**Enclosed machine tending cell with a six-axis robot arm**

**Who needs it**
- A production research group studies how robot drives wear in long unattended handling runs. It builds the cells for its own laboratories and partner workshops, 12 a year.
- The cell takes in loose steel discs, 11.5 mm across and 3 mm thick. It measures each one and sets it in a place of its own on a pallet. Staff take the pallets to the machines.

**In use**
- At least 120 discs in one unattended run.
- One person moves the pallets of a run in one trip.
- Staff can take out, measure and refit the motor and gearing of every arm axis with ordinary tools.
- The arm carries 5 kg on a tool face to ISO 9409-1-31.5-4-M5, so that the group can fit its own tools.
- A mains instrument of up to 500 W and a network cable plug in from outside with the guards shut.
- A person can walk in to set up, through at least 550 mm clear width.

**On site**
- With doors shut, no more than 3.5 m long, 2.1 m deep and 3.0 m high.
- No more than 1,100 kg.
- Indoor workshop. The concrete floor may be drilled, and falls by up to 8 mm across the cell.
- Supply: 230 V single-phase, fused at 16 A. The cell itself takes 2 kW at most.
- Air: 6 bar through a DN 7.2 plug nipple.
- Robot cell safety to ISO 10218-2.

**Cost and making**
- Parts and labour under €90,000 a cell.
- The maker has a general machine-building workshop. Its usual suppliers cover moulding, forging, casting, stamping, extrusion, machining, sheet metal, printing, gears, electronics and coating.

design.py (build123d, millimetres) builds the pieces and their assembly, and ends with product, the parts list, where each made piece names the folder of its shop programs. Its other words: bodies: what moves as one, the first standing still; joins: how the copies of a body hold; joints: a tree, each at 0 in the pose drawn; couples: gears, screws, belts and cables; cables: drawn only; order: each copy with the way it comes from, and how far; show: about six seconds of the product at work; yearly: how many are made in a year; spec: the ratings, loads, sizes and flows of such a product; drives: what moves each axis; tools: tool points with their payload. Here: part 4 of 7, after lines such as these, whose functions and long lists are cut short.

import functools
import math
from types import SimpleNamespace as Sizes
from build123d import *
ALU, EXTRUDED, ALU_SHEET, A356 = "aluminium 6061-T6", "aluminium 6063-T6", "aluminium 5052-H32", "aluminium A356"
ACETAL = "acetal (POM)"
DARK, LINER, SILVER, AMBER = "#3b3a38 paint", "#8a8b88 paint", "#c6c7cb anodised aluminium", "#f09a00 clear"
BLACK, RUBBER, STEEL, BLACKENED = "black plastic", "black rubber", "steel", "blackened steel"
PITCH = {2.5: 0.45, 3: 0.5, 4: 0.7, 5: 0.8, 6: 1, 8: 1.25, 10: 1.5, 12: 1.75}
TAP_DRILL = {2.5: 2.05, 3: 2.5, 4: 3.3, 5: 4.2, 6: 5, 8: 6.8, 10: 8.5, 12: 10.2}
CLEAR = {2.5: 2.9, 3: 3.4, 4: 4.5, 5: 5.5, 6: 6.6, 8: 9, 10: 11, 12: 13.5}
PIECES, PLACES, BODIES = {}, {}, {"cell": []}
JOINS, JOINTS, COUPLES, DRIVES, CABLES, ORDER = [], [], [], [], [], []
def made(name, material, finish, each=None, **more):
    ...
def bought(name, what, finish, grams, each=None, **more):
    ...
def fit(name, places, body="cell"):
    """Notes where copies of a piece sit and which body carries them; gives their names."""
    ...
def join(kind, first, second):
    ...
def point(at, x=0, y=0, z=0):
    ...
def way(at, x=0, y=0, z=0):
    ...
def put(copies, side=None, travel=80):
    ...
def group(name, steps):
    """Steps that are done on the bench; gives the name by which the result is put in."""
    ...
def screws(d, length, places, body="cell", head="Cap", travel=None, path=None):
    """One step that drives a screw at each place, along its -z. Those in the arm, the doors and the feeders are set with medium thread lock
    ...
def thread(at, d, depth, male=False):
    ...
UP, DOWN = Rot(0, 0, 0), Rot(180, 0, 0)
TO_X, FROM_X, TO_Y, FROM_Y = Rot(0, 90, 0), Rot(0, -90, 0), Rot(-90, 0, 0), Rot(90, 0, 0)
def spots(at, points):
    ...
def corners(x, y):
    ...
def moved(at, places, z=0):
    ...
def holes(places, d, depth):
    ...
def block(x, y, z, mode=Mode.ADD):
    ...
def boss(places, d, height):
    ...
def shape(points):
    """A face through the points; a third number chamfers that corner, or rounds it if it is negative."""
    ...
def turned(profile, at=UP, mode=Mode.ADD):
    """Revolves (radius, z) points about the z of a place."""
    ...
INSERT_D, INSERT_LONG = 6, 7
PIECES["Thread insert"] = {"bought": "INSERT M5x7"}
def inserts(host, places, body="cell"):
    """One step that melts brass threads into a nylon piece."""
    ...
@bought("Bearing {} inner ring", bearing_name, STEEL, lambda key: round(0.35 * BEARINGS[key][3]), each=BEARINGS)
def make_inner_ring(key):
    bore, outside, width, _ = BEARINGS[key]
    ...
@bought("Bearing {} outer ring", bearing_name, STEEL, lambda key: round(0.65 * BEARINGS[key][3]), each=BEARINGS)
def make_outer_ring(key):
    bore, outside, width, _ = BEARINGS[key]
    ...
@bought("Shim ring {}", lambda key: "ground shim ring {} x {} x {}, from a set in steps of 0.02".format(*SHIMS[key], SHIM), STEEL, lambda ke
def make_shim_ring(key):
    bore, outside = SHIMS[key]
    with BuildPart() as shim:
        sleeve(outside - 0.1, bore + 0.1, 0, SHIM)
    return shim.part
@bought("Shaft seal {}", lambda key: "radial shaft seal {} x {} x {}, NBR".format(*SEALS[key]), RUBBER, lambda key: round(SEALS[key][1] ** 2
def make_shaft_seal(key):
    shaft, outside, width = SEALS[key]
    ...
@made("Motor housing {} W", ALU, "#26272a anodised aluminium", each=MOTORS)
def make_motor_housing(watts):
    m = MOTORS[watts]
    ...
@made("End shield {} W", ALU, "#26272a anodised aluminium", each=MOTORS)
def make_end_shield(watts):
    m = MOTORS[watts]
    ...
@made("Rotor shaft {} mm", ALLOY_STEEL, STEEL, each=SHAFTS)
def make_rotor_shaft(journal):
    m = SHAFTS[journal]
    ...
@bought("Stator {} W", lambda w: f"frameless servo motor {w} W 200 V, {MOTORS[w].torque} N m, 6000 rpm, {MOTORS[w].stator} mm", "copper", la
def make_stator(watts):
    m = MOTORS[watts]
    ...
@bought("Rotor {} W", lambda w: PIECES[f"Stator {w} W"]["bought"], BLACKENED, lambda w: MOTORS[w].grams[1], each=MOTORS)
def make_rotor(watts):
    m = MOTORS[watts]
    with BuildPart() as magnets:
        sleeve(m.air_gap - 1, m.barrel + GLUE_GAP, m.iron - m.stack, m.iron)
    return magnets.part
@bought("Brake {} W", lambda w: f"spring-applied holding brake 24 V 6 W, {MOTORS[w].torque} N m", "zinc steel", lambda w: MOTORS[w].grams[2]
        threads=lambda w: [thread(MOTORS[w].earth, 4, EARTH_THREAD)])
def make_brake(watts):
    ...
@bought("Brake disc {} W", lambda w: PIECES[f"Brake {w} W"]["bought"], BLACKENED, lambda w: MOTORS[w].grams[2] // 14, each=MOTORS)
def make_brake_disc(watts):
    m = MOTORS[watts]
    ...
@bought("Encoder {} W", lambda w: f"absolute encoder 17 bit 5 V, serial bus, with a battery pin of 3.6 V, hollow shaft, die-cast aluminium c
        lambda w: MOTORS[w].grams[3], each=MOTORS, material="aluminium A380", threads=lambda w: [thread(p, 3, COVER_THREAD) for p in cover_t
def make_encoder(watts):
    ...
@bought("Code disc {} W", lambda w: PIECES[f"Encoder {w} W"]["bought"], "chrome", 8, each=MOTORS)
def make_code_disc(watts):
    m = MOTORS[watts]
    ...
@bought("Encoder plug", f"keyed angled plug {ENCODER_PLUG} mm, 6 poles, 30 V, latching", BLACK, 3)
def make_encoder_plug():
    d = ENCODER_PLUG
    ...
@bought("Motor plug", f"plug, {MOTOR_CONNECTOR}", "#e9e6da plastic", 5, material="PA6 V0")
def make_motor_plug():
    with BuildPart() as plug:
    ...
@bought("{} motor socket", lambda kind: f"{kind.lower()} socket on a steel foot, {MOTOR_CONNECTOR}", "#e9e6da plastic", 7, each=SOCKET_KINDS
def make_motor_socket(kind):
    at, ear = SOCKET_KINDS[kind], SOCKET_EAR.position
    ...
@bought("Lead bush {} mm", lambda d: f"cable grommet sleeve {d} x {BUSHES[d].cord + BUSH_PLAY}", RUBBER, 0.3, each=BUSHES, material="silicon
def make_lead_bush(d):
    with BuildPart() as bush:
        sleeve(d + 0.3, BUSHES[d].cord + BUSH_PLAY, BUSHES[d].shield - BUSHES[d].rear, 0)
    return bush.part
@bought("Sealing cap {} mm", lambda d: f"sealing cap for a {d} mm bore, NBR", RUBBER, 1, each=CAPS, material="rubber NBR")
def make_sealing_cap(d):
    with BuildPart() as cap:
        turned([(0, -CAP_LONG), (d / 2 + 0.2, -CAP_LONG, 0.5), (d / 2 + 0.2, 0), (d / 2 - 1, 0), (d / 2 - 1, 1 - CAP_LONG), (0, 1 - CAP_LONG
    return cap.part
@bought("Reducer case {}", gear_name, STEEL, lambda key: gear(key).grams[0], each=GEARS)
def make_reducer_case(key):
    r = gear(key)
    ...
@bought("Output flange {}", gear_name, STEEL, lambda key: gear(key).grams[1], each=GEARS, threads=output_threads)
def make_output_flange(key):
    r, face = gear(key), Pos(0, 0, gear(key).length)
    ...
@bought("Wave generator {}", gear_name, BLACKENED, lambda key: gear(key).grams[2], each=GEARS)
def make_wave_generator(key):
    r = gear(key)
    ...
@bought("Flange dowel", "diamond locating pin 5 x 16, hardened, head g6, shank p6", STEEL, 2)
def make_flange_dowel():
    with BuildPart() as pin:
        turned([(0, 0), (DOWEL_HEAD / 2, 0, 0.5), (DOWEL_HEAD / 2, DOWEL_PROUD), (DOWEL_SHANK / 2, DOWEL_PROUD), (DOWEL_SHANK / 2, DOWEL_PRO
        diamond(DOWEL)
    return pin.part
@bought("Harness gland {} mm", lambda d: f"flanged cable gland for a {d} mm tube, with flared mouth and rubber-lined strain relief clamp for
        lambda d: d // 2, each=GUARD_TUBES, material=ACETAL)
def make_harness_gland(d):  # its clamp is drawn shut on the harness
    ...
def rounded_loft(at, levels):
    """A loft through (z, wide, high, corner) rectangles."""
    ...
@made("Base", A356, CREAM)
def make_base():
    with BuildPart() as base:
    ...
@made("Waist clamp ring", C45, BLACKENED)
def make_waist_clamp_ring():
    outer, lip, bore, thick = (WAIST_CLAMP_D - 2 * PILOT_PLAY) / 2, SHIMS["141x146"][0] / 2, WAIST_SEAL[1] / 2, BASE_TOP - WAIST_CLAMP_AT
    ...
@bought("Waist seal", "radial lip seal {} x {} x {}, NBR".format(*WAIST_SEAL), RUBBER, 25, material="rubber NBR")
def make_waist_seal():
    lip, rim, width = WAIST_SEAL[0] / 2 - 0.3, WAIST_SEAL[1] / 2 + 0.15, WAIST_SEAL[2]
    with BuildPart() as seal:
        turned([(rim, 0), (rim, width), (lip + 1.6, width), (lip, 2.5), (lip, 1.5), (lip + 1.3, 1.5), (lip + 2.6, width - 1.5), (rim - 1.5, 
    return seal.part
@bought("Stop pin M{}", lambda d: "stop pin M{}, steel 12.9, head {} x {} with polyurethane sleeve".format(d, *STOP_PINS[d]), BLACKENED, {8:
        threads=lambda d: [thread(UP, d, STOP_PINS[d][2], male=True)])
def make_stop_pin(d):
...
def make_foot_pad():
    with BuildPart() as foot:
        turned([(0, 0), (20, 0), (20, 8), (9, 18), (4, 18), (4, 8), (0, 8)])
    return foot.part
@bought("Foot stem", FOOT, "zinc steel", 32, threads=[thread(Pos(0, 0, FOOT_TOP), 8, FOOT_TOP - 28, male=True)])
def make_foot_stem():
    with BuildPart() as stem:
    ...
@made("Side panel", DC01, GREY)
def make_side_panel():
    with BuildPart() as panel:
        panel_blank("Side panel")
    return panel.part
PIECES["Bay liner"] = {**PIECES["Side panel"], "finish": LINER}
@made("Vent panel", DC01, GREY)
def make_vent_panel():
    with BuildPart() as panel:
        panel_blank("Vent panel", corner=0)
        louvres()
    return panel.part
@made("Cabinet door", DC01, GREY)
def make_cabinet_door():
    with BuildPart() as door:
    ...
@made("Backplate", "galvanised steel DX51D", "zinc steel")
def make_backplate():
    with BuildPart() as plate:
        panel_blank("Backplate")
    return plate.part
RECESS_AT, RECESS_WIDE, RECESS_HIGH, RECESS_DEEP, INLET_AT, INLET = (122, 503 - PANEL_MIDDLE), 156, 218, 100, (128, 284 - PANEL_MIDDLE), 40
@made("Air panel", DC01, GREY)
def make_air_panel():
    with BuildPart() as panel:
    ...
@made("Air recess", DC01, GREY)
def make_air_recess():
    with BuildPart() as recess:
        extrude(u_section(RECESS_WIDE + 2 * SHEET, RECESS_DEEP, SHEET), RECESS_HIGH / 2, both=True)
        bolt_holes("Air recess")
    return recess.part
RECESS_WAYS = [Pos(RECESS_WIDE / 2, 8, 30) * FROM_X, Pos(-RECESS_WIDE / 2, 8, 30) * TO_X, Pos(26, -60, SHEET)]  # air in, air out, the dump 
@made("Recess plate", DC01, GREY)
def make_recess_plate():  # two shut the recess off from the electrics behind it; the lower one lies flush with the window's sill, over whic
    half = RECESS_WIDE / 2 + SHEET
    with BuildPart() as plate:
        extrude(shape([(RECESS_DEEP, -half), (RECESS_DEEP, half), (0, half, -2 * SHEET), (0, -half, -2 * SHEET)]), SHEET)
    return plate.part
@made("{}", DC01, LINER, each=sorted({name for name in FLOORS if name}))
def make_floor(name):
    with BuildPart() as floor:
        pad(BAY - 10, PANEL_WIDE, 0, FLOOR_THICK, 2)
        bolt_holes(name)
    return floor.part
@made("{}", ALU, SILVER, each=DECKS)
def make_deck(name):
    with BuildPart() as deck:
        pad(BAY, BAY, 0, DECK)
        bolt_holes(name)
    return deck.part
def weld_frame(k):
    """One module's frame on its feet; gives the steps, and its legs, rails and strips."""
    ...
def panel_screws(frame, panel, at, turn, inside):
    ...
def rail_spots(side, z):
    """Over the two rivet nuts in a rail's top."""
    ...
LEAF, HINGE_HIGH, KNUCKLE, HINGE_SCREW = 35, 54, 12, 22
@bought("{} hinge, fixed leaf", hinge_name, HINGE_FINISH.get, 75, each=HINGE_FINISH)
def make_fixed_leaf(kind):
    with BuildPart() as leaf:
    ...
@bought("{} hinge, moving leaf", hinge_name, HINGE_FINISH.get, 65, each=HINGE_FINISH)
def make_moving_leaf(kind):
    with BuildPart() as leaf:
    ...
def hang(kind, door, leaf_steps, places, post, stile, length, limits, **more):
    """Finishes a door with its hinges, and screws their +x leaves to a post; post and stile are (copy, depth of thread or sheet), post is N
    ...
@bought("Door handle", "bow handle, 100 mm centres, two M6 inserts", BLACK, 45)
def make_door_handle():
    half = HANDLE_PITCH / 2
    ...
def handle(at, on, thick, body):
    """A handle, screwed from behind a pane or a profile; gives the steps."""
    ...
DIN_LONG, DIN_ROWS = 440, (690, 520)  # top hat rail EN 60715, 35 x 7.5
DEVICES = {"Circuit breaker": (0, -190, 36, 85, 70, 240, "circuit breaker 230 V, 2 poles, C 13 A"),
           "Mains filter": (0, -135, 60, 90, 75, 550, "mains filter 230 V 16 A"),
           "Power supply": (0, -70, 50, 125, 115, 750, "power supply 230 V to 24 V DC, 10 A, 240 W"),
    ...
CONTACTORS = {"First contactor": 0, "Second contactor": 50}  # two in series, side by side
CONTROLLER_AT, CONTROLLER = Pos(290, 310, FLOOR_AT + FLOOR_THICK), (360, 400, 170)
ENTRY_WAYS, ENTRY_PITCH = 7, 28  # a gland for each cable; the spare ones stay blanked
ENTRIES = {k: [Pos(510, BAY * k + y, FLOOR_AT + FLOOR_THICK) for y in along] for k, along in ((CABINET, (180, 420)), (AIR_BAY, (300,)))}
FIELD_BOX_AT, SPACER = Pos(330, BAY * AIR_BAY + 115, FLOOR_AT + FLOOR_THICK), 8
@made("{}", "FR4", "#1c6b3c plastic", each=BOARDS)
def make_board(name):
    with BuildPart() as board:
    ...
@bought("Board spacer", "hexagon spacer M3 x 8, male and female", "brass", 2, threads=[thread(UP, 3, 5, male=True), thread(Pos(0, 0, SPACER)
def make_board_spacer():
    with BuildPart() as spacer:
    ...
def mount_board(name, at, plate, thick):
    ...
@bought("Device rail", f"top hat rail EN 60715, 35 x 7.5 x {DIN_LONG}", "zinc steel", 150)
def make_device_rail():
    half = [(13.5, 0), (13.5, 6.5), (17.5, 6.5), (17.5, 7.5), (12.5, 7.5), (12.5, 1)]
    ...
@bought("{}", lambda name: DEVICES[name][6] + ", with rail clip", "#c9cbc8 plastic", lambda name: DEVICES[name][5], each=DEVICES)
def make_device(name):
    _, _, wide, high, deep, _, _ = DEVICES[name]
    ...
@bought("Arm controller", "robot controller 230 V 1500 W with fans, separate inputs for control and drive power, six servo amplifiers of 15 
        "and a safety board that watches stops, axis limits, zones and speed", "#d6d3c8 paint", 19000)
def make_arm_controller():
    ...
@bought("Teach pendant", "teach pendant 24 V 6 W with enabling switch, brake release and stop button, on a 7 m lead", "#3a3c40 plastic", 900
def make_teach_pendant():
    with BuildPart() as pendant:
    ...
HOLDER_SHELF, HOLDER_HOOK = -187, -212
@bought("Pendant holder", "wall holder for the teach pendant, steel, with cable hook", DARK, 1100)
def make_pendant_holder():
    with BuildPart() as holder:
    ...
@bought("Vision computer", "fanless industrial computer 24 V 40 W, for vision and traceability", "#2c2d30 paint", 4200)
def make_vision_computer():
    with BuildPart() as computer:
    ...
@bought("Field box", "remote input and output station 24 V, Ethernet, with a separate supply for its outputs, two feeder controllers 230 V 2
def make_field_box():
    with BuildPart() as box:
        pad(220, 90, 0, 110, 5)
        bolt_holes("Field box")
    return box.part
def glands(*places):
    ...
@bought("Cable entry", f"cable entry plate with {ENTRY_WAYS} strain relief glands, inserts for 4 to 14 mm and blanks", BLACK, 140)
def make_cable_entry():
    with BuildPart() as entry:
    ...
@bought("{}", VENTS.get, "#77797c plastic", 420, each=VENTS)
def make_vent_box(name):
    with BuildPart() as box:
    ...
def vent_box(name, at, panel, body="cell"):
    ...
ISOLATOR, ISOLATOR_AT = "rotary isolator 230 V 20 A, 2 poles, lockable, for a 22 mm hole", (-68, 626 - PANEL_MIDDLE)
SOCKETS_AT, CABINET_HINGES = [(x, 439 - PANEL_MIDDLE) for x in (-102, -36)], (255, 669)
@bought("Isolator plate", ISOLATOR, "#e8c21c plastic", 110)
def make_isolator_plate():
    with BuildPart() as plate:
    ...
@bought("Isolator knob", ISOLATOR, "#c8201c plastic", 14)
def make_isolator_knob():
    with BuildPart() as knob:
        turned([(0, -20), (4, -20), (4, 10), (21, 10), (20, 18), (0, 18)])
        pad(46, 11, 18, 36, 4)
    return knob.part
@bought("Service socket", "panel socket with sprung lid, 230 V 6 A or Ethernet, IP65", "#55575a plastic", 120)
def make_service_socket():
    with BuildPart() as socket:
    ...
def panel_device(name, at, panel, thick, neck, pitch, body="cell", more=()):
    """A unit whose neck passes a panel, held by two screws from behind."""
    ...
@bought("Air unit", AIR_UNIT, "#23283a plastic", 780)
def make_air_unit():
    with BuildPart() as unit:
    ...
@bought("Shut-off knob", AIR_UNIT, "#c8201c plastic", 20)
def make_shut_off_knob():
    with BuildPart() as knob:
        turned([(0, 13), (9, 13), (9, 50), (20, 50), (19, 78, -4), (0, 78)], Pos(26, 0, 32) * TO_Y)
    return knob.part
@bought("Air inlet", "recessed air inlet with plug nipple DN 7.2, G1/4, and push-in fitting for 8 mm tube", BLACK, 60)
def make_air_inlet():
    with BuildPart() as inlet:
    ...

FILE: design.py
def wired_backplate(plate, at):
    steps = [put(plate)]
    for row, z in enumerate(DIN_ROWS):
        rail_at = at * Pos(0, z - PANEL_MIDDLE, 0)
        rail = fit("Device rail", rail_at)
        devices = [fit(name, rail_at * Pos(x + shift, 0, 0))[0] for name, (on_row, x, *_) in DEVICES.items() if on_row == row for shift in (CONTACTORS.values() if name == "Contactor" else [0])]
        join("clamp", devices, rail)  # each clips on with its sprung foot
        steps += [put(rail, way(at, z=1), 20), *bolt(4, 8, spots(rail_at, [(x, 0, 1) for x in (-DIN_LONG / 2 + 8, 0, DIN_LONG / 2 - 8)]), [(rail, 1), (plate, SHEET)], nut=True), put(devices, way(at, x=1), DIN_LONG + 40)]
    return group("backplate", steps + mount_board("Tower board", at * Pos(140, DIN_ROWS[1] - PANEL_MIDDLE, 0), plate, SHEET))


def air_panel(panel, at):
    back = at * Pos(*RECESS_AT, -SHEET - RECESS_DEEP)
    upright = back * Location(Plane((0, 0, 0), x_dir=(0, 0, 1), z_dir=(0, 1, 0)))
    recess, roof_plate, floor = (fit(name, upright * Pos(0, 0, z)) for name, z in (("Air recess", 0), ("Recess plate", RECESS_HIGH / 2), ("Recess plate", -RECESS_HIGH / 2 - SHEET)))
    unit_at, inlet_at = back * Pos(0, 8, SHEET), at * Pos(*INLET_AT)
    unit, knob, inlet = fit("Air unit", unit_at), fit("Shut-off knob", unit_at, "air valve"), fit("Air inlet", inlet_at)
    join("weld", recess + roof_plate + floor, panel)
    join("weld", roof_plate + floor, recess)
    hand_joint("air valve", "hinge", "cell", unit_at * Pos(26, 18, 32) * TO_Y, (0, 90))
    return group("air panel", [put(panel), put(recess, way(at, z=-1), 20), put(roof_plate + floor, way(at, z=-1), RECESS_DEEP + 20),
                               *(grommet(recess, back * place, 12, SHEET) for place in RECESS_WAYS), put(unit + knob, way(at, z=1), 110),
                               *bolt(5, 12, [back * Pos(x, 8, 0) * DOWN for x in (-35, 35)], [(recess, SHEET), (unit, 14)]),
                               put(inlet, way(at, z=-1), 20), *bolt(4, 8, spots(inlet_at, [(0, y) for y in (-INLET / 2 - 7, INLET / 2 + 7)]), [(panel, SHEET), (inlet, 8)])])


def floor_fittings(k, floor):
    """Controller or computer, and the cable entry, on a closed module's floor."""
    at = Pos(0, BAY * k, 0)
    box, entry = fit("Arm controller" if k == CABINET else "Vision computer", at * CONTROLLER_AT), fit("Cable entry", ENTRIES[k])
    drill(floor, glands(*ENTRIES[k]), 19, FLOOR_THICK)
    steps = [put(box + entry, Z_WAY, 700), *bolt(6, 12, [at * CONTROLLER_AT * Pos(x, y, -FLOOR_THICK) * DOWN for x, y in corners(90, 110)], [(floor, FLOOR_THICK), (box, 12)]),
             *(step for plate, place in zip(entry, ENTRIES[k])
               for step in bolt(4, 20, spots(place, [(0, hand * (ENTRY_WAYS * ENTRY_PITCH / 2 + 10), 6) for hand in (-1, 1)]), [([plate], 6), (floor, FLOOR_THICK)], head="Cap", nut=True))]
    if k == AIR_BAY:
        field_box = fit("Field box", FIELD_BOX_AT)
        steps += [put(field_box, Z_WAY, 700), *bolt(6, 12, [FIELD_BOX_AT * Pos(x, 0, -FLOOR_THICK) * DOWN for x in (-80, 80)], [(floor, FLOOR_THICK), (field_box, 12)])]
    return steps


def cabinet_door(frame):
    at, body = side_of(CABINET, FRONT) * Pos(0, PANEL_MIDDLE, 0), "cabinet door"
    door = fit("Cabinet door", at, body)
    knob = fit("Isolator knob", at * Pos(*ISOLATOR_AT), "isolator")
    steps = [put(door), earth_stud(door, at * DOOR_EARTH, body), *vent_box("Inlet filter", at, door, body), *panel_device("Isolator plate", at * Pos(*ISOLATOR_AT), door, SHEET, 22.3, 44, body, knob)]
    for socket_at in SOCKETS_AT:
        steps += panel_device("Service socket", at * Pos(*socket_at), door, SHEET, 31, 84, body)
    places = [side_of(CABINET, FRONT) * Pos(-OPENING / 2, z, 0) * Rot(0, 0, 180) for z in CABINET_HINGES]
    undone = dict.fromkeys(("lower door screw", "upper door screw"), 14 * 360)
    steps = [rivet_nuts(frame.legs[FRONT], [p * Pos(HINGE_SCREW, y, 0) for p in places for y in (-15, 15)]), *hang("Cabinet", body, steps, places, None, (door, SHEET), 12, (0, 110), after=undone)]
    hand_joint("isolator", "hinge", body, at * Pos(*ISOLATOR_AT), (0, 90))
    for (name, turns), y in zip(undone.items(), (-PANEL_SCREW_Y, PANEL_SCREW_Y)):
        screw_at = at * Pos(PANEL_SCREW_X, y, 0)
        hand_joint(name, "screw", "cell", screw_at, (0, turns), pitch=PITCH[5], comes_out=True)
        steps += bolt(5, 12, [screw_at], [(door, SHEET), (frame.strips[FRONT, False, 1], STRIP_THICK)], name)
    return steps


def build_base():
    """The five modules, coupled and decked; gives the steps, the decks, and the steps that close the air bay later."""
    frames, decks, steps, closing = [weld_frame(k) for k in range(len(DECKS))], [], [], []
    for k, frame in enumerate(frames):
        fitting = frame.steps + (dock() if k == DOCK else [])
        if FLOORS[k]:
            floor = fit(FLOORS[k], module(k) * Pos(0, 0, FLOOR_AT))
            fitting += [put(floor, -X_WAY, BAY + 20), *bolt(6, 16, rail_spots(side_of(k, REAR), FLOOR_AT + FLOOR_THICK), [(floor, FLOOR_THICK)], rivet_nut=True)]
            fitting += floor_fittings(k, floor) if k in (CABINET, AIR_BAY) else []
        for inside, panels in ((True, LINERS[k]), (False, PANELS[k])):
            for turn, name in panels.items():
                at = side_of(k, turn, inside) * Pos(0, PANEL_MIDDLE, 0)
                unit = panel = fit(name, at)
                if name == "Backplate":
                    unit = wired_backplate(panel, at)
                elif name == "Air panel":
                    unit = air_panel(panel, at)
                elif name == "Vent panel":
                    unit = group("vent panel", [put(panel), *vent_box("Fan tray", at, panel)])
                way_in = {"put": unit, "path": [way(at, z=10 if name == "Backplate" else 4), (0, 0, FRAME_TOP)]} if inside else put(unit, way(at, z=1), 130)
                (closing if name == "Air panel" else fitting).extend([way_in, panel_screws(frame, panel, at, turn, inside)])
        fitting += cabinet_door(frame) if k == CABINET else []
        steps.append(put(group(f"module {k + 1}", fitting), Y_WAY if k else None))
        if k:
            places = spots(side_of(k - 1, FAR, inside=True), [(x, FRAME_TOP - TUBE / 2) for x in (-COUPLING_BOLT, COUPLING_BOLT)])
            drill(frames[k - 1].top[FAR], places, SOCKET_HOLE, TUBE_WALL)
            steps += bolt(8, 25, moved(UP, places, TUBE_WALL - TUBE), [(frames[k - 1].top[FAR], TUBE_WALL), (frame.top[NEAR], TUBE_WALL)], head="Cap", nut=True, travel=TUBE + 30)
    for k, name in enumerate(DECKS):
        decks.append(fit(name, module(k) * Pos(0, 0, FRAME_TOP)))
        steps.append(put(decks[k], Z_WAY, 40))
        for turn in (NEAR, FAR):
            drill(decks[k], rail_spots(side_of(k, turn), DECK_TOP), 11, 7)
            steps += bolt(6, 25, rail_spots(side_of(k, turn), DECK_TOP - 7), [(decks[k], DECK - 7)], head="Cap", rivet_nut=True)
    return steps, decks, closing


# ---------------------------------------------------------------- cabin: 40 x 40 profile with closed faces and 8 mm slots
PROFILE, SLOT, SLOT_DEEP, LIP, SKIN, CORE_BORE = 40, 8.2, 13, 4, 2.4, 6.8
FACE_THREAD, FACE_SCREW = 33, 30  # a thread in a closed face runs on through both walls of the core
FOOT_RAIL, SILL_TOP, BAND, TOP_RAIL = 55, DECK_TOP + PROFILE, 1900, HEIGHT - PROFILE
GLASS, GLASS_IN_SLOT, GASKET_IN_SLOT, GASKET_LIP, GASKET_WIDE = 5, 8, 10, 3, 16
INFILL, INFILL_IN_SLOT, CLIP_WEB, CLIP_LONG, CLIP_PITCH = 6, 8, 1, 120, 600  # a panel has 4 mm to grow into at each side and at its top
CONSOLE_POST, LOADING_POST, SASH_POST, HEADER_POST = BAY, 2 * BAY - PROFILE, 4 * BAY - PROFILE, (LENGTH - PROFILE) / 2  # near faces, along the front
CONSOLE_RAILS, LOCK_POST, DOOR_GAP, DOOR_SWING = (1020, 1330), 965, 4, 177
REAR_POSTS, HATCH_POSTS, HATCH_RAILS = (1100, 2030), (655, 1120), (1125, 1480)
BRACES = (1330, 2130)  # roof braces
# A wall's x runs along it from the near corner, its y is up.
FRONT_WALL, REAR_WALL, PROUD_WALL = (Location(Plane((x, 0, 0), x_dir=(0, 1, 0), z_dir=(1, 0, 0))) for x in (PROFILE / 2, DEPTH - PROFILE / 2, -PROFILE / 2))
DOOR_WALL, FAR_WALL = (Pos(0, y, 0) * FROM_Y for y in (PROFILE / 2, LENGTH - PROFILE / 2))
ALONG, UPRIGHT = Location(Plane((0, 0, 0), x_dir=(0, 1, 0), z_dir=(1, 0, 0))), TO_Y
BARS, PANES, GASKETS = {}, {}, {}


def profile_section(slots):
    """A core with four chambers and four corner cells; the chambers at these angles open as T-slots."""
    half, floor, wall = PROFILE / 2, PROFILE / 2 - SLOT_DEEP, PROFILE / 2 - SKIN
    face = shape([(x, y, -2) for x, y in corners(half, half)]) - Face(Wire.make_circle(CORE_BORE / 2))
    for angle in (0, 90, 180, 270):
        chamber = [(floor, 5), (12, 10), *([(half - LIP, 10), (half - LIP, SLOT / 2), (half, SLOT / 2)] if angle in slots else [(wall, 10)])]
        face -= Rot(0, 0, angle) * shape([*chamber, *((x, -y) for x, y in chamber[::-1])])
        face -= Rot(0, 0, angle) * shape([(10 + SKIN, 10 + SKIN), (wall, 10 + SKIN), (wall, wall), (10 + SKIN, wall)])
    return face.face()


SASH_WIDE, SASH_THICK, SASH_SLOT, SASH_PLAY, TRACK_BASE, TRACK_HIGH = 32, 16, 11, 0.4, 4, 16
TRACK_FIN = (PROFILE - 2 * (SASH_THICK + SASH_PLAY)) / 3
LEDGE_BACK, LEDGE_LIP, LEDGE_WALL = 18, 20, 3


def sash_section():
    face = shape(corners(SASH_WIDE / 2, SASH_THICK / 2)) - Face(Wire.make_circle(TAP_DRILL[4] / 2))
    return (face - [Pos(hand * (SASH_WIDE - SASH_SLOT) / 2, 0) * shape(corners(SASH_SLOT / 2, SLOT / 2)) for hand in (-1, 1)]).face()


def track_section():
    """Two channels, on a T-foot that slides into a slot."""
    half, fin = PROFILE / 2, TRACK_FIN
    side = [(-LIP - 3, 8), (-LIP - 0.1, 8), (-LIP - 0.1, 4), (0, 4), (0, half), (TRACK_HIGH, half), (TRACK_HIGH, half - fin), (TRACK_BASE, half - fin), (TRACK_BASE, fin / 2), (TRACK_HIGH, fin / 2)]
    return shape([*side, *((x, -y) for x, y in side[::-1])]) - shape([(-4.5, -1.6), (1, -1.6), (1, 1.6), (-4.5, 1.6)])


def ledge_section():
    """A back for the screws, and on top of it a channel for the pallets' edges."""
    front, wall = PALLET_THICK + 1, LEDGE_WALL
    return shape([(0, 0), (-LEDGE_BACK, 0), (-LEDGE_BACK, wall), (-wall, wall), (-wall, front + wall), (LEDGE_LIP, front + wall), (LEDGE_LIP, front), (0, front)])


SECTIONS = {"wall": profile_section((0, 180)), "corner": profile_section((0, 90)), "edge": profile_section((0,)), "plain": profile_section(()),
            "sash": sash_section(), "track": track_section().face(), "ledge": ledge_section().face()}


def make_profile(name):
    section, length = BARS[name]
    with BuildPart() as profile:
        extrude(SECTIONS[section], length, dir=(0, 0, 1))
        bolt_holes(name)
    return profile.part


def make_pane(name):
    wide, high, thick = PANES[name]
    with BuildPart() as sheet:
        pad(wide, high, -thick / 2, thick / 2)
        bolt_holes(name)
    return sheet.part


def make_gasket(name):  # drawn as squeezed; free, it is a fifth thicker
    wide, high = GASKETS[name]
    with BuildPart() as gasket:
        pad(wide + 2 * GASKET_IN_SLOT, high + 2 * GASKET_IN_SLOT, -SLOT / 2, SLOT / 2)
        pad(wide, high, -GASKET_WIDE / 2, GASKET_WIDE / 2)
        pad(wide - 2 * GASKET_LIP, high - 2 * GASKET_LIP, -GASKET_WIDE / 2, GASKET_WIDE / 2, mode=Mode.SUBTRACT)
        pad(wide + 2 * GLASS_IN_SLOT, high + 2 * GLASS_IN_SLOT, -GLASS / 2, GLASS / 2, mode=Mode.SUBTRACT)
    return gasket.part


@bought("Panel clip", f"ribbed rubber clip for slot 8 and panels of 5.5 to 6.5 mm, {CLIP_LONG} long", "#b4b5b8 rubber", 5, material="rubber EPDM")
def make_panel_clip():  # in the slot
    jaw = INFILL / 2 - 0.1
    with BuildPart() as clip:
        block((-CLIP_LONG / 2, CLIP_LONG / 2), (0, SLOT_DEEP), (-SLOT / 2, SLOT / 2))
        block((-CLIP_LONG / 2, CLIP_LONG / 2), (0, SLOT_DEEP - CLIP_WEB), (-jaw, jaw), Mode.SUBTRACT)
    return clip.part


def bar(name, at, length, body="cell", section="wall"):
    """Enters a length of profile in the cutting list."""
    assert BARS.setdefault(name, (section, length)) == (section, length)
    made(name, EXTRUDED, SILVER)(make_profile)
    return fit(name, at, body)


def rail(name, wall, start, end, z, body="cell", section="wall", wide=PROFILE):
    return bar(name, wall * Pos(start, z + wide / 2, 0) * ALONG, end - start, body, section)


def post(name, wall, at, bottom, top, body="cell", section="wall", wide=PROFILE):
    return bar(name, wall * Pos(at + wide / 2, bottom, 0) * UPRIGHT, top - bottom, body, section)


def butt(member, first, second, body="cell"):
    """Screws in a member's ends, whose heads hang in the slots of the two profiles that it runs between, each behind a hole for the key; gives the steps."""
    name, at = where(member)
    steps = [put(member)]
    for host, end in ((first, at * DOWN), (second, at * Pos(0, 0, BARS[name][1]))):
        if host:
            drill(member, [end], 8, 20, tap=True)
            drill(host, [end * Pos(0, 0, PROFILE)], KEY_HOLE, PROFILE - SLOT_DEEP + 1)
            steps.append(screws(8, 20, [end * Pos(0, 0, LIP)], body, "Button"))
    return steps


def through_profile(length, places, host, into, body="cell"):
    """Cap screws M6 that are sunk through a profile's skin and bear on its core."""
    drill(host, places, 11, SKIN + 1)
    return bolt(6, length, moved(UP, places, -SLOT_DEEP), [(host, PROFILE - SLOT_DEEP), into], body, "Cap", travel=length + 65)


def edge_pair(names, wall, places, bottom, top, body="cell"):
    """Two uprights with one slot each, which face one another."""
    return [bar(name, wall * Pos(u + PROFILE / 2, bottom, 0) * UPRIGHT * Rot(0, 0, turn), top - bottom, body, "edge") for name, u, turn in zip(names, places, (0, 180))]


def strut(member, first, second, body="cell"):
    return group(member[0], butt(member, first, second, body))


def glaze(name, wall, start, end, bottom, top, body="cell", turn=0):
    """An amber pane in its gasket, for this opening."""
    wide, high, at = end - start, top - bottom, wall * Pos((start + end) / 2, (bottom + top) / 2, 0)
    gasket = f"Gasket {wide:g}x{high:g}"
    PANES[name], GASKETS[gasket] = (wide + 2 * GLASS_IN_SLOT, high + 2 * GLASS_IN_SLOT, GLASS), (wide, high)
    made(name, "PC", AMBER)(make_pane)
    bought(gasket, f"glazing channel for slot 8 and 5 mm panes, {2 * (wide + high) / 1000:.1f} m", RUBBER, round(0.17 * (wide + high)), material="rubber EPDM")(make_gasket)
    sheet = fit(name, at * Rot(0, turn, 0), body)
    return group(sheet[0], [put(sheet), {"put": fit(gasket, at, body), "in_place": "wound"}])  # cut from a roll and pushed on round the pane's edge


def infill(name, wall, start, end, bottom, top, body="cell"):
    """A grey panel for this opening, with rubber clips along its edges; it stands on the webs of the lowest."""
    wide, high, foot = end - start, top - bottom, SLOT_DEEP - CLIP_WEB
    at = wall * Pos((start + end) / 2, (bottom + top) / 2, 0)
    PANES[name] = (wide + 2 * INFILL_IN_SLOT, high + INFILL_IN_SLOT + foot, INFILL)
    made(name, "phenolic laminate", "#c3c4c6 plastic")(make_pane)
    sheet = fit(name, at * Pos(0, (INFILL_IN_SLOT - foot) / 2, 0), body)
    steps = [put(sheet)]
    for turn, long, across_it in ((0, wide, high), (90, high, wide), (180, wide, high), (270, high, wide)):
        edge, count = at * Rot(0, 0, turn), max(math.ceil(long / CLIP_PITCH), 1 + (turn == 180))
        clips = fit("Panel clip", [edge * Pos(long * ((k + 0.5) / count - 0.5), across_it / 2, 0) for k in range(count)], body)
        join("clamp", clips, sheet)
        steps.append(put(clips, way(edge, y=1), 20))
    return group(sheet[0], steps)


def slide_in(units, side, travel):
    return [put(unit, side, travel) for unit in units]


@bought("Post cap", "end cap for profile 40 x 40", BLACK, 4, material="TPE")
def make_post_cap():
    with BuildPart() as cap:
        pad(PROFILE, PROFILE, 0, 2, 2)
        turned([(0, -10), (CORE_BORE / 2 + 0.2, -10, 0.8), (CORE_BORE / 2 + 0.2, 0), (0, 0)])
    return cap.part


@bought("Slot nut", "slot nut M8 for slot 8", "zinc steel", 10, threads=[thread(UP, 8, 8)])
def make_slot_nut():
    with BuildPart() as nut:
        extrude(Plane.YZ * shape([(-9.5, 0), (-9.5, -3.5), (-5, -8), (5, -8), (9.5, -3.5), (9.5, 0)]), 11, both=True)
        holes([UP], 8, 8)
    return nut.part


BRACKET_THICK, BRACKET_HOLE = 4, 20


@bought("Angle bracket", "angle bracket 36 x 36 x 28, die-cast zinc", "zinc steel", 55)
def make_angle_bracket():
    with BuildPart() as bracket:
        extrude(Plane.XZ * shape([(0, 0), (36, 0), (36, BRACKET_THICK), (BRACKET_THICK, BRACKET_THICK, -3), (BRACKET_THICK, 36), (0, 36)]), 14, both=True)
        bolt_holes("Angle bracket")
    return bracket.part


def bracket(at, under, behind):
    """A bracket in the corner at a place: one leg lies on z = 0, the other against x = 0. under and behind are (copy, depth of thread)."""
    angle = fit("Angle bracket", at)
    return [put(angle, way(at, x=1, z=1), 30), *bolt(6, {FACE_THREAD: FACE_SCREW, DECK: 16}.get(under[1], 12), [at * Pos(BRACKET_HOLE, 0, BRACKET_THICK)], [(angle, BRACKET_THICK), under]),
            *bolt(6, FACE_SCREW, [at * Pos(BRACKET_THICK, 0, BRACKET_HOLE) * TO_X], [(angle, BRACKET_THICK), behind])]


# A guard lock stands on the inner face of the post that a door or sash shuts against: x toward the opening, z into the cell
# Its head has a slot from behind for a door's tongue, and one from the side for a sash's.
GUARD_LOCK = "tongue guard lock 24 V 6 W, locked by spring, 1000 N, two channels; unlocked, it holds the tongue with 20 N"
GUARD_LONG, GUARD_HIGH, DOOR_BLADE, SASH_BLADE, BLADE_WIDE, BLADE_THICK = 110, 36, 38, 21, 14, 3
CHANNEL = (TRACK_FIN + SASH_THICK + SASH_PLAY) / 2  # from the wall's middle to a sash's
# How far each stile's inner face lies behind the post's.
DOOR_TONGUES = {"Loading door": PROFILE, "Hatch": 0}
SASH_TONGUES = {"Near sash": (PROFILE - SASH_THICK) / 2 + CHANNEL, "Far sash": (PROFILE - SASH_THICK) / 2 - CHANNEL}
DOOR_TONGUE_SCREWS, SASH_TONGUE_SCREWS = [(PROFILE + DOOR_GAP, y) for y in (-26, 26)], [((PROFILE + SASH_WIDE) / 2, y) for y in (-26, 26)]
TONGUE_FOOT, TONGUE_SUNK, TONGUE_POST = 8, 4, (48, 62)  # a sash's blade stands on a solid post, which bears the lock's 1000 N at 90 MPa


@bought("Guard switch", GUARD_LOCK, "#c8201c plastic", 260)
def make_guard_switch():
    half = BLADE_WIDE / 2 + 1
    with BuildPart() as unit:
        pad(36, GUARD_LONG, 0, GUARD_HIGH, 3)
        block((18, DOOR_BLADE + 8), (-20, 20), (6, GUARD_HIGH))
        block((DOOR_BLADE - 9, DOOR_BLADE + 3), (-half, half), (6, GUARD_HIGH - 3), Mode.SUBTRACT)
        block((24, DOOR_BLADE + 8), (-half, half), (SASH_BLADE - 2.5, SASH_BLADE + 2.5), Mode.SUBTRACT)
        holes(spots(Pos(0, 0, GUARD_HIGH), [(0, -40), (0, 40)]), 11, GUARD_HIGH - 4)
        bolt_holes("Guard switch")
    return unit.part


@bought("{} tongue", lambda name: f"straight tongue for the guard lock, {DOOR_TONGUES[name] + 30} long", "stainless steel", lambda name: 42 + DOOR_TONGUES[name] // 3, each=DOOR_TONGUES)
def make_door_tongue(name):
    back = -DOOR_TONGUES[name]
    with BuildPart() as tongue:
        pad(22, 68, back, back + BLADE_THICK, 3, (PROFILE + DOOR_GAP, 0))
        pad(BLADE_THICK, BLADE_WIDE, back, 30, at=(DOOR_BLADE, 0))
        chamfer(tongue.edges().group_by(Axis.Z)[-1], 1)
        bolt_holes(f"{name} tongue")
    return tongue.part


@bought("{} tongue", lambda name: f"solid angled tongue for the guard lock, cast stainless steel, 1000 N, {SASH_TONGUES[name] + SASH_BLADE:.0f} high", "stainless steel",
        lambda name: round(205 + 3.8 * SASH_TONGUES[name]), each=SASH_TONGUES)
def make_sash_tongue(name):
    back, (start, end), top = -SASH_TONGUES[name], TONGUE_POST, SASH_BLADE + BLADE_THICK / 2
    heel, rib = PROFILE / 2 + 1, TONGUE_FOOT - min(SASH_TONGUES.values())
    with BuildPart() as tongue:
        pad(end - heel, 68, back, back + TONGUE_FOOT, 4, ((heel + end) / 2, 0))
        extrude(Plane.XZ * shape([(heel, back), (end, back), (end, top, -6), (26, top, 1), (26, top - BLADE_THICK, 1), (start, top - BLADE_THICK, -1.5), (start, rib, -1.5), (heel, rib)]), BLADE_WIDE / 2, both=True)
        holes(spots(Pos(0, 0, back + TONGUE_FOOT), SASH_TONGUE_SCREWS), 9.5, TONGUE_SUNK)
        bolt_holes(f"{name} tongue")
    return tongue.part


def guard_lock(at, host):
    unit = fit("Guard switch", at)
    return [put(unit, way(at, x=-1), 40), *bolt(6, FACE_SCREW, spots(at, [(0, -40, 4), (0, 40, 4)]), [(unit, 4), (host, FACE_THREAD)], travel=FACE_SCREW + GUARD_HIGH + 15)]


def tongue_on(name, at, stile):
    """at is the place of its guard lock; gives the steps."""
    label = name.capitalize()
    unit = fit(f"{label} tongue", at, name)
    d, length, head, foot, back, points, thread_deep = ((6, FACE_SCREW, "Button", BLADE_THICK, DOOR_TONGUES[label], DOOR_TONGUE_SCREWS, FACE_THREAD) if label in DOOR_TONGUES
                                                        else (5, 16, "Cap", TONGUE_FOOT - TONGUE_SUNK, SASH_TONGUES[label], SASH_TONGUE_SCREWS, SASH_THICK))
    return [put(unit, way(at, z=1), 20), *bolt(d, length, spots(at * Pos(0, 0, foot - back), points), [(unit, foot), (stile, thread_deep)], name, head)]


DOOR_SENSOR = {"Door switch": "coded magnetic safety switch 24 V, two channels, on within 8 mm", "Door magnet": "coded magnet for the safety switch"}
SENSOR_WIDE, SENSOR_HIGH = 38, 16


@bought("{}", DOOR_SENSOR.get, "#c8201c plastic", 50, each=DOOR_SENSOR)
def make_door_sensor(name):
    with BuildPart() as unit:
        pad(SENSOR_WIDE, 70, 0, SENSOR_HIGH, 3)
        holes(spots(Pos(0, 0, SENSOR_HIGH), [(0, -24), (0, 24)]), 11, SENSOR_HIGH - 4)
        bolt_holes(name)
    return unit.part


GLIDE = 2


@bought("Sash glide", f"end glide for profile {SASH_WIDE} x {SASH_THICK}, with a ribbed peg", "#e9e9e4 plastic", 1.5, material=ACETAL)
def make_sash_glide():
    peg = TAP_DRILL[4] / 2 + 0.02
    with BuildPart() as glide:
        pad(SASH_WIDE, SASH_THICK, -GLIDE, 0, 1)
        chamfer(glide.edges().group_by(Axis.Z)[0], 0.6)
        turned([(0, 0), (peg, 0), (peg, 8, 0.5), (0, 8)])
    return glide.part


def end_caps(profiles, body="cell"):
    """One step that caps the upper ends of these uprights."""
    caps = fit("Post cap", [at * Pos(0, 0, BARS[name][1]) for name, at in map(where, profiles)], body)
    JOINS.extend([cap, profile[0], "press"] for cap, profile in zip(caps, profiles))
    return put(caps, Z_WAY, 20)


# ---------------------------------------------------------------- console, stop buttons, guard lock and signal tower
WEDGE_AT, WEDGE_WIDE, WEDGE_HIGH, WEDGE_TOP, WEDGE_TILT, WEDGE_WALL = (320, 1195), 236, 230, 36, 13, 4
WEDGE_FOOT = WEDGE_TOP + WEDGE_HIGH * math.tan(math.radians(WEDGE_TILT))
ON_WEDGE = Pos(0, 0, (WEDGE_TOP + WEDGE_FOOT) / 2) * Rot(-WEDGE_TILT, 0, 0)
AT_WEDGE = FRONT_WALL * Pos(*WEDGE_AT, -INFILL / 2) * Rot(0, 180, 0)
WEDGE_SCREWS, TOUCH_PANEL = corners(WEDGE_WIDE / 2 - 9, WEDGE_HIGH / 2 - 9), "touch panel 8 inch, 24 V 10 W, Ethernet"


@made("Console wedge", "PA12", "#d3d4d6 paint")
def make_console_wedge():
    half, wall = WEDGE_HIGH / 2, WEDGE_WALL
    with BuildPart() as wedge:
        extrude(Plane.YZ * shape([(-half, 0), (half, 0), (half, WEDGE_TOP, -3), (-half, WEDGE_FOOT, -3)]), WEDGE_WIDE / 2, both=True)
        with BuildPart(mode=Mode.SUBTRACT):
            pad(WEDGE_WIDE - 2 * wall, WEDGE_HIGH - 2 * wall, 0, WEDGE_FOOT)
            split(bisect_by=Plane(ON_WEDGE * Pos(0, 0, -wall)), keep=Keep.BOTTOM)
            with Locations(*WEDGE_SCREWS):
                Box(16, 16, 2 * WEDGE_FOOT, mode=Mode.SUBTRACT)
        add(ON_WEDGE * Solid.make_box(156, 160, 2 * wall, Plane((-78, -80, -wall - 1))), mode=Mode.SUBTRACT)
        holes([Pos(x, y) * DOWN for x, y in WEDGE_SCREWS], INSERT_D, INSERT_LONG + 4)
        bolt_holes("Console wedge")
    return wedge.part


@bought("Touch panel", TOUCH_PANEL, "#8b8c8f plastic", 700)
def make_touch_panel():
    with BuildPart() as panel:
        pad(186, 190, 0, 9, 5)
        pad(154, 158, -28, 0, 3)
        pad(138, 146, 6, 9, mode=Mode.SUBTRACT)
        bolt_holes("Touch panel")
    return panel.part


@bought("Touch screen", TOUCH_PANEL, "#26262a plastic", 100)
def make_touch_screen():
    with BuildPart() as screen:
        pad(138, 146, 6, 8)
    return screen.part


def console(panel):
    at = AT_WEDGE
    wedge, bezel, screen = fit("Console wedge", at), fit("Touch panel", at * ON_WEDGE), fit("Touch screen", at * ON_WEDGE)
    join("glue", screen, bezel)
    drill(panel, [at * Pos(0, -80, 0)], 20, INFILL)
    behind = [at * Pos(x, y, -INFILL) * DOWN for x, y in WEDGE_SCREWS]
    drill(panel, behind, CLEAR[5], INFILL)
    unit = group("console", [put(wedge), inserts(wedge, moved(UP, behind, -INFILL)), put(bezel + screen, way(at * ON_WEDGE, z=1), 40),
                             *bolt(4, 12, [at * ON_WEDGE * Pos(x, y, -WEDGE_WALL) * DOWN for x, y in corners(86, 70)], [(wedge, WEDGE_WALL), (bezel, 8.6)])])
    return [put(unit, -X_WAY, 30), screws(5, 12, behind, head="Button")]


STOP_SWITCH, STOP_BOX = "emergency stop button 22 mm, 24 V, two break contacts, latching", "control box 65 x 65 for one 22 mm button, with mounting bracket"
STOP_BOX_AT, STOP_TRAVEL = Pos(-43, 562, 838), 4


@bought("Stop switch", STOP_SWITCH, "#d9a91a plastic", 14, threads=[{"male": True, "d": 22, "pitch": 1, "from": [0, 0, 0], "to": [0, 0, -16]}])
def make_stop_switch():
    with BuildPart() as switch:
        turned([(0, -16), (11, -16), (11, 0), (16, 0), (15, 14), (8.05, 14), (8.05, -4), (0, -4)])
    return switch.part


@bought("Stop button", STOP_SWITCH, "#c8201c plastic", 10)
def make_stop_button():
    with BuildPart() as button:
        turned([(0, STOP_TRAVEL - 4), (8, STOP_TRAVEL - 4), (8, 14 + STOP_TRAVEL), (17, 14 + STOP_TRAVEL), (17, 32, -6), (0, 34)])
    return button.part

def stop_button(name, at, host):
    seat_name, seat_at = where(host)
    local = seat_at.inverse() * at
    drill(host, [at], 22, 16)
    PIECES[seat_name].setdefault("threads", []).append({"male": False, "d": 22, "pitch": 1, "from": point(local), "to": point(local, z=-16)})
    hand_joint(name, "slide", "cell", at, (-STOP_TRAVEL, 0))
    return put(fit("Stop switch", at) + fit("Stop button", at, name), way(at, z=1), 30)


@bought("Stop box", STOP_BOX, "#c9cbc8 plastic", 70)
def make_stop_box():
    with BuildPart() as box:
        pad(66, 66, 0, 30, 5)
        pad(60, 60, 3, 30, 3, mode=Mode.SUBTRACT)
        bolt_holes("Stop box")
    return box.part


@bought("Stop box lid", STOP_BOX, "#ecc21a plastic", 50)
def make_stop_box_lid():
    with BuildPart() as lid:
        pad(66, 66, 30, 54, 5)
        chamfer(lid.edges().group_by(Axis.Z)[-1], 2)
        pad(60, 60, 30, 38, 3, mode=Mode.SUBTRACT)
        bolt_holes("Stop box lid")
    return lid.part


@bought("Stop box bracket", STOP_BOX, BLACK, 35)
def make_stop_box_bracket():
    with BuildPart() as holder:
        block((33, 43), (-28, 28), (14, 50))
        block((39, 43), (-70, -28), (14, 50))
        bolt_holes("Stop box bracket")
    return holder.part


LOCK, LOCK_Z, LOCK_HIGH, LOCK_PROUD = "guard lock 24 V 10 W with handle module and reset button, two channels, locked by spring, with a spindle for the inside release", 1040, 106, 50
LEVER_X, BOLT_LONG, LEVER_TURN = LOCK_POST + PROFILE + DOOR_GAP + PROFILE / 2, 49, 80
# The lever's spindle runs through the door's stile to a red lever inside, which draws the bolt even while the lock holds
SPINDLE_D, SPINDLE_SQUARE, SPINDLE_END, RESET_AT = 12, 8, -PROFILE - 22, (985, -32)
LOCK_STOP, LOCK_GLAND, END_SOCKET = (922, 4), (LOCK_POST + PROFILE / 2, -LOCK_HIGH / 2), (680, 712)
LOCK_X, HANDLE_X = (848, LOCK_POST + PROFILE - 1), (LOCK_POST + PROFILE + DOOR_GAP, 1130)
AT_LOCK = DOOR_WALL * Pos(0, LOCK_Z, PROFILE / 2)


def lock_case(x, name):
    """A module of the lock, with the slot that the bolt swings through."""
    pad(x[1] - x[0], LOCK_HIGH, 0, LOCK_PROUD, 6, (sum(x) / 2, 0))
    block((LEVER_X - BOLT_LONG - 2, LEVER_X + 10), (-10, LOCK_HIGH / 2), (19.9, 28.1), Mode.SUBTRACT)
    bolt_holes(name)


@bought("Lock module", LOCK, "#1e1e20 plastic", 750)
def make_lock_module():
    with BuildPart() as module_case:
        lock_case(LOCK_X, "Lock module")
        boss([Pos(*LOCK_GLAND, 22) * FROM_Y], 20, 20)
        holes([Pos(*LOCK_GLAND, 22) * FROM_Y * Pos(0, 0, 20)], 7, 30)
        extrude(Pos(0, 0, 17) * shape([(905, -47), (992, -47), (992, -14), (945, -14), (945, 20), (905, 20)]), 17, mode=Mode.SUBTRACT)  # wiring room
        holes([Pos(*RESET_AT, LOCK_PROUD)], 12.1, 10)
        block((LOCK_X[0], LOCK_X[0] + 1), (-34, 34), (9, LOCK_PROUD - 9), Mode.SUBTRACT)  # recess for the rating plate
    return module_case.part


@bought("Reset button", LOCK, "#f0f0ec plastic", 2)
def make_reset_button():
    with BuildPart() as button:
        turned([(0, -8), (6, -8), (6, 3, -1), (0, 3)])
    return button.part


@bought("Handle module", LOCK, "#1e1e20 plastic", 600)
def make_handle_module():
    with BuildPart() as module_case:
        lock_case(HANDLE_X, "Handle module")
        holes([Pos(LEVER_X, 0, LOCK_PROUD)], 16.1, 40)
        holes([Pos(LEVER_X, 0, LOCK_PROUD)], SPINDLE_D + 0.1, LOCK_PROUD)
    return module_case.part


@bought("Handle plate", LOCK, "#c8201c plastic", 45)
def make_handle_plate():
    with BuildPart() as plate:
        pad(112, 78, LOCK_PROUD, LOCK_PROUD + 6, 16, (sum(HANDLE_X) / 2, -4))
        holes([Pos(LEVER_X, 0, LOCK_PROUD + 6)], 16.1, 6)
        holes([Pos(LEVER_X, y - 4, LOCK_PROUD + 6) for y in (-26, 26)], 6, 1.5)  # sunk screws
    return plate.part


@bought("Lock lever", LOCK, "#e6e6e2 paint", 240, threads=[thread(Pos(0, 0, SPINDLE_END) * DOWN, 4, 12)])
def make_lock_lever():
    with BuildPart() as lever:
        boss([Pos(0, 0, 10)], 16, 88)
        add(rounded_loft(Pos(0, 0, 96) * TO_X, [(-9, 14, 20, 6), (140, 12, 18, 5)]))
        pad(12, 16, 72, 96, 4, (133, 0))
        block((-BOLT_LONG, 0), (-8, 8), (20, 28))
        boss([Pos(0, 0, -PROFILE)], SPINDLE_D, PROFILE + 10)
        pad(SPINDLE_SQUARE, SPINDLE_SQUARE, SPINDLE_END, -PROFILE, 1)
        holes([Pos(0, 0, SPINDLE_END) * DOWN], 4, 12)
    return lever.part


@bought("Escape lever", f"inside release lever for the guard lock, red, {SPINDLE_SQUARE} mm square socket", "#c8201c plastic", 60)
def make_escape_lever():
    end = SPINDLE_END - 18
    with BuildPart() as lever:
        turned([(0, end), (13, end, 2), (13, -PROFILE - 1), (0, -PROFILE - 1)])
        add(rounded_loft(Pos(0, 0, end + 8) * TO_X, [(0, 14, 20, 6), (110, 12, 18, 5)]))
        pad(SPINDLE_SQUARE + 0.1, SPINDLE_SQUARE + 0.1, SPINDLE_END, -PROFILE, 1, mode=Mode.SUBTRACT)
        holes([Pos(0, 0, end) * DOWN], 8, 12)
        holes([Pos(0, 0, end) * DOWN], CLEAR[4], 18)
    return lever.part


INSIDE = DOOR_WALL * Pos(0, 0, -PROFILE / 2) * Rot(0, 180, 0)  # on the door wall's inner face
INSIDE_STOP_AT, INSIDE_STOP_SHIFT = INSIDE * Pos(-LOCK_POST - PROFILE / 2, 760, 0), 15
PENDANT_AT = REAR_WALL * Pos(260, DECK_TOP + PROFILE / 2, PROFILE / 2)  # outside the guard, round the corner from the access door


@bought("Inside stop box", "control box 65 x 65 for one 22 mm button, with fixing lugs", "#ecc21a plastic", 130)
def make_inside_stop_box():
    with BuildPart() as box:
        pad(66, 66, 0, 54, 5, (INSIDE_STOP_SHIFT, 0))
        chamfer(box.edges().group_by(Axis.Z)[-1], 2)
        pad(20, 104, 0, 4, 4)
        pad(60, 60, 3, 38, 3, (INSIDE_STOP_SHIFT, 0), Mode.SUBTRACT)
        holes([Pos(30, -33, 20) * FROM_Y], 7, 3)
        bolt_holes("Inside stop box")
    return box.part


MODE_BOX_AT, MODE_GLANDS = PENDANT_AT * Pos(180, 0, 0), (-14, 14)


@bought("Mode box", "operator box 66 x 66 with fixing lugs, pendant socket and two-channel key selector, automatic or set-up", "#c9cbc8 plastic", 200)
def make_mode_box():  # the setter keeps its key
    with BuildPart() as box:
        pad(66, 66, 0, 54, 5)
        chamfer(box.edges().group_by(Axis.Z)[-1], 2)
        pad(104, 20, 0, 4, 4)
        pad(60, 60, 3, 38, 3, mode=Mode.SUBTRACT)
        boss([Pos(0, 0, 54)], 30, 8)
        pad(2.5, 8, 44, 62, mode=Mode.SUBTRACT)
        holes([Pos(x, -33, 20) * FROM_Y for x in MODE_GLANDS], 7, 3)
        bolt_holes("Mode box")
    return box.part


def set_up_controls(wall, rear):
    """A stop button inside the access door; mode key and pendant are outside, and the pendant is carried in through the open door."""
    selector = fit("Mode box", MODE_BOX_AT)
    box, holder, pendant = fit("Inside stop box", INSIDE_STOP_AT), fit("Pendant holder", PENDANT_AT), fit("Teach pendant", PENDANT_AT * Pos(0, HOLDER_SHELF + 65, 3))
    join("rests", pendant, holder)
    return [put(box, Y_WAY, 20), *bolt(6, FACE_SCREW, spots(INSIDE_STOP_AT, [(0, -43, 4), (0, 43, 4)]), [(box, 4), (wall.lock_post, FACE_THREAD)], travel=120),
            stop_button("inside stop button", INSIDE_STOP_AT * Pos(INSIDE_STOP_SHIFT, 0, 54), box), put(holder, X_WAY, 20),
            *bolt(6, FACE_SCREW, spots(PENDANT_AT, [(-70, 0, 3), (70, 0, 3)]), [(holder, 3), (rear.sill, FACE_THREAD)]), {"put": pendant, "path": [(0, 0, 40), (90, 0, 0)]},
            put(selector, X_WAY, 20), *bolt(6, FACE_SCREW, spots(MODE_BOX_AT, [(-43, 0, 4), (43, 0, 4)]), [(selector, 4), (rear.sill, FACE_THREAD)], travel=90)]


@bought("Door stop", "door stop plate 70 x 60 x 4, steel, for profile 40", BLACKENED, 128)
def make_door_stop():
    with BuildPart() as stop:
        pad(70, 60, 0, 4, 5, (15, 0))
        bolt_holes("Door stop")
    return stop.part


@bought("Sill gland", "elbow cable gland, with sleeve for a 9 mm hole", RUBBER, 12, material="rubber EPDM")
def make_sill_gland():
    with BuildPart() as gland:
        turned([(3.2, -PROFILE), (4.7, -PROFILE, 0.5), (4.7, 0), (12, 0), (12, 6), (10, 6), (10, 24, 3), (3.2, 24)])
    return gland.part


def sill_gland(sill, at):
    """A hole through a sill, and the step that lines it."""
    gland = fit("Sill gland", at)
    drill(sill, [at], 9, PROFILE)
    join("press", gland, sill)
    return put(gland, way(at, z=1), PROFILE + 5)


TOWER, TOWER_AT, TOWER_D, TIER, TIER_RING = "signal tower 70 mm, four LED tiers, 24 V 2 W each", Pos(PROFILE / 2, 62, HEIGHT), 70, 58, 14
TOWER_BASE = 84
TIERS = {"Blue": "#1450b4", "Green": "#0f6a4a", "Amber": "#d9a010", "Red": "#b01420"}  # from the bottom


@bought("Tower base", TOWER, "#1b1b1d plastic", 230)
def make_tower_base():
    with BuildPart() as base:
        block((-PROFILE / 2, PROFILE / 2), (-TOWER_AT.position.Y, 30), (0, 3))
        block((-4, 4), (-20, 28), (-LIP, 0))
        turned([(0, 3), (15, 3), (12.5, 10), (12.5, 33), (TOWER_D / 2 - 1, 33, 3), (TOWER_D / 2 - 1, TOWER_BASE), (0, TOWER_BASE)])
        bolt_holes("Tower base")
    return base.part


@bought("Tower ring", TOWER, "#1b1b1d plastic", 35)
def make_tower_ring():
    with BuildPart() as collar:
        turned([(0, 0), (TOWER_D / 2, 0), (TOWER_D / 2, TIER_RING, 1), (0, TIER_RING)])
    return collar.part


@bought("Tower cap", TOWER, "#1b1b1d plastic", 18)
def make_tower_cap():
    with BuildPart() as cap:
        turned([(0, 0), (TOWER_D / 2, 0), (TOWER_D / 2, 8, 2), (0, 9)])
    return cap.part


@bought("{} tower lamp", TOWER, lambda colour: TIERS[colour] + " plastic", 60, each=TIERS)
def make_tower_lamp(colour):
    with BuildPart() as lamp:
        boss([UP], TOWER_D - 3, TIER - TIER_RING)
    return lamp.part


def tower(corner):
    base, tiers = fit("Tower base", TOWER_AT), []
    for k, colour in enumerate(TIERS):
        at = TOWER_AT * Pos(0, 0, TOWER_BASE + k * TIER)
        tiers += fit("Tower ring", at) + fit(f"{colour} tower lamp", at * Pos(0, 0, TIER_RING))
    tiers += fit("Tower cap", TOWER_AT * Pos(0, 0, TOWER_BASE + len(TIERS) * TIER))
    return [put(base + tiers, Z_WAY, 30), *bolt(8, 20, [Pos(PROFILE / 2, PROFILE / 2, HEIGHT + 3)], [(base, 3), (corner, 20)])]


# Under the roof
CAMERA_X, LAMP_X = 400, 1000


@bought("Cabin lamp", "LED bar lamp 24 V 12 W, 600 long", "#f4f4f0 plastic", 450)
def make_cabin_lamp():
    with BuildPart() as lamp:
        pad(600, 36, 0, 4)
        add(rounded_loft(Pos(0, 0, 0), [(4, 540, 34, 3), (30, 534, 26, 6)]))
        bolt_holes("Cabin lamp")
    return lamp.part


@bought("Camera", "industrial camera 5 megapixels, 24 V 8 W, with lens, ring light and bracket", "#1e1e20 paint", 650)
def make_camera():
    with BuildPart() as camera:
        pad(100, 110, 0, 4, 4, (0, -36))
        block((-22, 22), (-90, -24), (4, 48))
        turned([(0, 0), (18, 0), (18, 50), (50, 50), (50, 70), (22, 70), (16, 62), (0, 62)], Pos(0, -90, 26) * FROM_Y)
        bolt_holes("Camera")
    return camera.part


def roof(front_rail, rear_rail):
    steps = []
    for y in BRACES:
        wall = Pos(0, y + PROFILE / 2, 0) * FROM_Y
        brace = rail("Roof brace", wall, PROFILE, DEPTH - PROFILE, TOP_RAIL)
        face = wall * Pos(0, TOP_RAIL + PROFILE / 2, PROFILE / 2)
        steps += [put(brace, Z_WAY, 60), *bracket(face * Pos(PROFILE, 0, 0), (brace, FACE_THREAD), (front_rail, FACE_THREAD)),
                  *bracket(face * Pos(DEPTH - PROFILE, 0, 0) * Rot(0, 0, 180), (brace, FACE_THREAD), (rear_rail, FACE_THREAD))]
        for name, x, half in [("Cabin lamp", LAMP_X, 285), ("Camera", CAMERA_X, 35)][:1 + (y == BRACES[0])]:
            unit = fit(name, face * Pos(x, 0, 0))
            steps += [put(unit, -Y_WAY, 60), *bolt(6, FACE_SCREW, spots(face, [(x - half, 0, 4), (x + half, 0, 4)]), [(unit, 4), (brace, FACE_THREAD)])]
    return steps


# ---------------------------------------------------------------- doors and sashes
SASH_LAP, SASH_HANDLE, HANDLE_Z, SWITCH_Z = 16, 56, 1315, 1190
LOADING_HANDLE_Z, LOADING_HINGES, ACCESS_HINGES, DOOR_STOP_Z = 1365, (1030, 1720), (225, 980, 1740), 1500
SASH_SPAN = (LOADING_POST + PROFILE, SASH_POST)
HATCH_HANDLE_Z, HATCH_HINGES, DOOR_SENSOR_Z = 1280, (1235, 1410), 1840
GUARD_LOCKS = {"loading door": FRONT_WALL * Pos(CONSOLE_POST + PROFILE / 2, SWITCH_Z, PROFILE / 2), "near sash": FRONT_WALL * Pos(LOADING_POST + PROFILE / 2, SWITCH_Z, PROFILE / 2),
               "far sash": FRONT_WALL * Pos(SASH_POST + PROFILE / 2, SWITCH_Z, PROFILE / 2) * Rot(0, 0, 180), "hatch": FAR_WALL * Pos(HATCH_POSTS[0] + PROFILE / 2, HATCH_HINGES[1], PROFILE / 2)}
SASH_TRAVEL = (SASH_SPAN[1] - SASH_SPAN[0]) / 2 - SASH_LAP - SASH_HANDLE - 9

def sash(name, hand):
    """hand -1: the near sash, in the outer channel; 1: the far one, in the inner. Gives its group."""
    middle, half = sum(SASH_SPAN) / 2, (SASH_SPAN[1] - SASH_SPAN[0]) / 2
    wall = FRONT_WALL * Pos(0, 0, hand * CHANNEL)
    start, end = sorted((middle - hand * SASH_LAP, middle + hand * half))
    bottom, top = SILL_TOP + TRACK_BASE + GLIDE, BAND - TRACK_BASE - 2
    stiles = [post("Sash stile", wall, u, bottom, top, name, "sash", SASH_WIDE) for u in (start, end - SASH_WIDE)]
    rails = [rail("Sash rail", wall, start + SASH_WIDE, end - SASH_WIDE, z, name, "sash", SASH_WIDE) for z in (bottom, top - SASH_WIDE)]
    pane = glaze("Sash pane", wall, start + SASH_WIDE, end - SASH_WIDE, bottom + SASH_WIDE, top - SASH_WIDE, name, turn=180 * (hand > 0))
    steps = [put(pane), put(rails[0], -Z_WAY, 20), put(rails[1], Z_WAY, 20)]
    for stile, u, turn in zip(stiles, (start + SASH_SLOT, end - SASH_SLOT), (FROM_X, TO_X)):
        steps.append(put(stile, way(wall * turn, z=1), 20))
        for cross, z in zip(rails, (bottom + SASH_WIDE / 2, top - SASH_WIDE / 2)):
            steps += bolt(4, 30, [wall * Pos(u, z, 0) * turn], [(stile, SASH_WIDE - SASH_SLOT), (cross, 12)], name, "Cap")
    closing = middle + hand * half
    fixing = handle(wall * Pos(closing - hand * SASH_HANDLE, HANDLE_Z, -GLASS / 2) * Rot(0, 180, 0), [pane[0][1:]], GLASS, name)
    glides = fit("Sash glide", [where(stile)[1] for stile in stiles], name)
    JOINS.extend([glide, stile[0], "press"] for glide, stile in zip(glides, stiles))
    hand_joint(name, "slide", "cell", wall * Pos(closing - hand * half / 2, bottom, 0) * Rot(0, -90 * hand, 0), (0, SASH_TRAVEL))
    return group(name, [*steps, *fixing, put(glides, -Z_WAY, 15), *tongue_on(name, GUARD_LOCKS[name], stiles[hand > 0])])


def door_leaf(name, wall, start, end, levels, fillings):
    """Two stiles, with rails at these levels and a filling between each two; gives the steps and the stiles."""
    label = name.capitalize()
    stiles = [post(f"{label} {kind} stile", wall, u, levels[0], levels[-1] + PROFILE, name) for kind, u in (("closing", start), ("hinge", end - PROFILE))]
    units = []
    for z, above, filling in zip(levels, [*levels[1:], None], [*fillings, None]):
        units.append(strut(rail(f"{label} rail", wall, start + PROFILE, end - PROFILE, z, name), *stiles, name))
        if filling:
            units.append(filling(f"{label} {'pane' if filling is glaze else 'panel'}", wall, start + PROFILE, end - PROFILE, z + PROFILE, above, name))
    return [put(stiles[0] + stiles[1]), *slide_in(units, Z_WAY, levels[-1] - levels[0] + 80), end_caps(stiles, name)], stiles
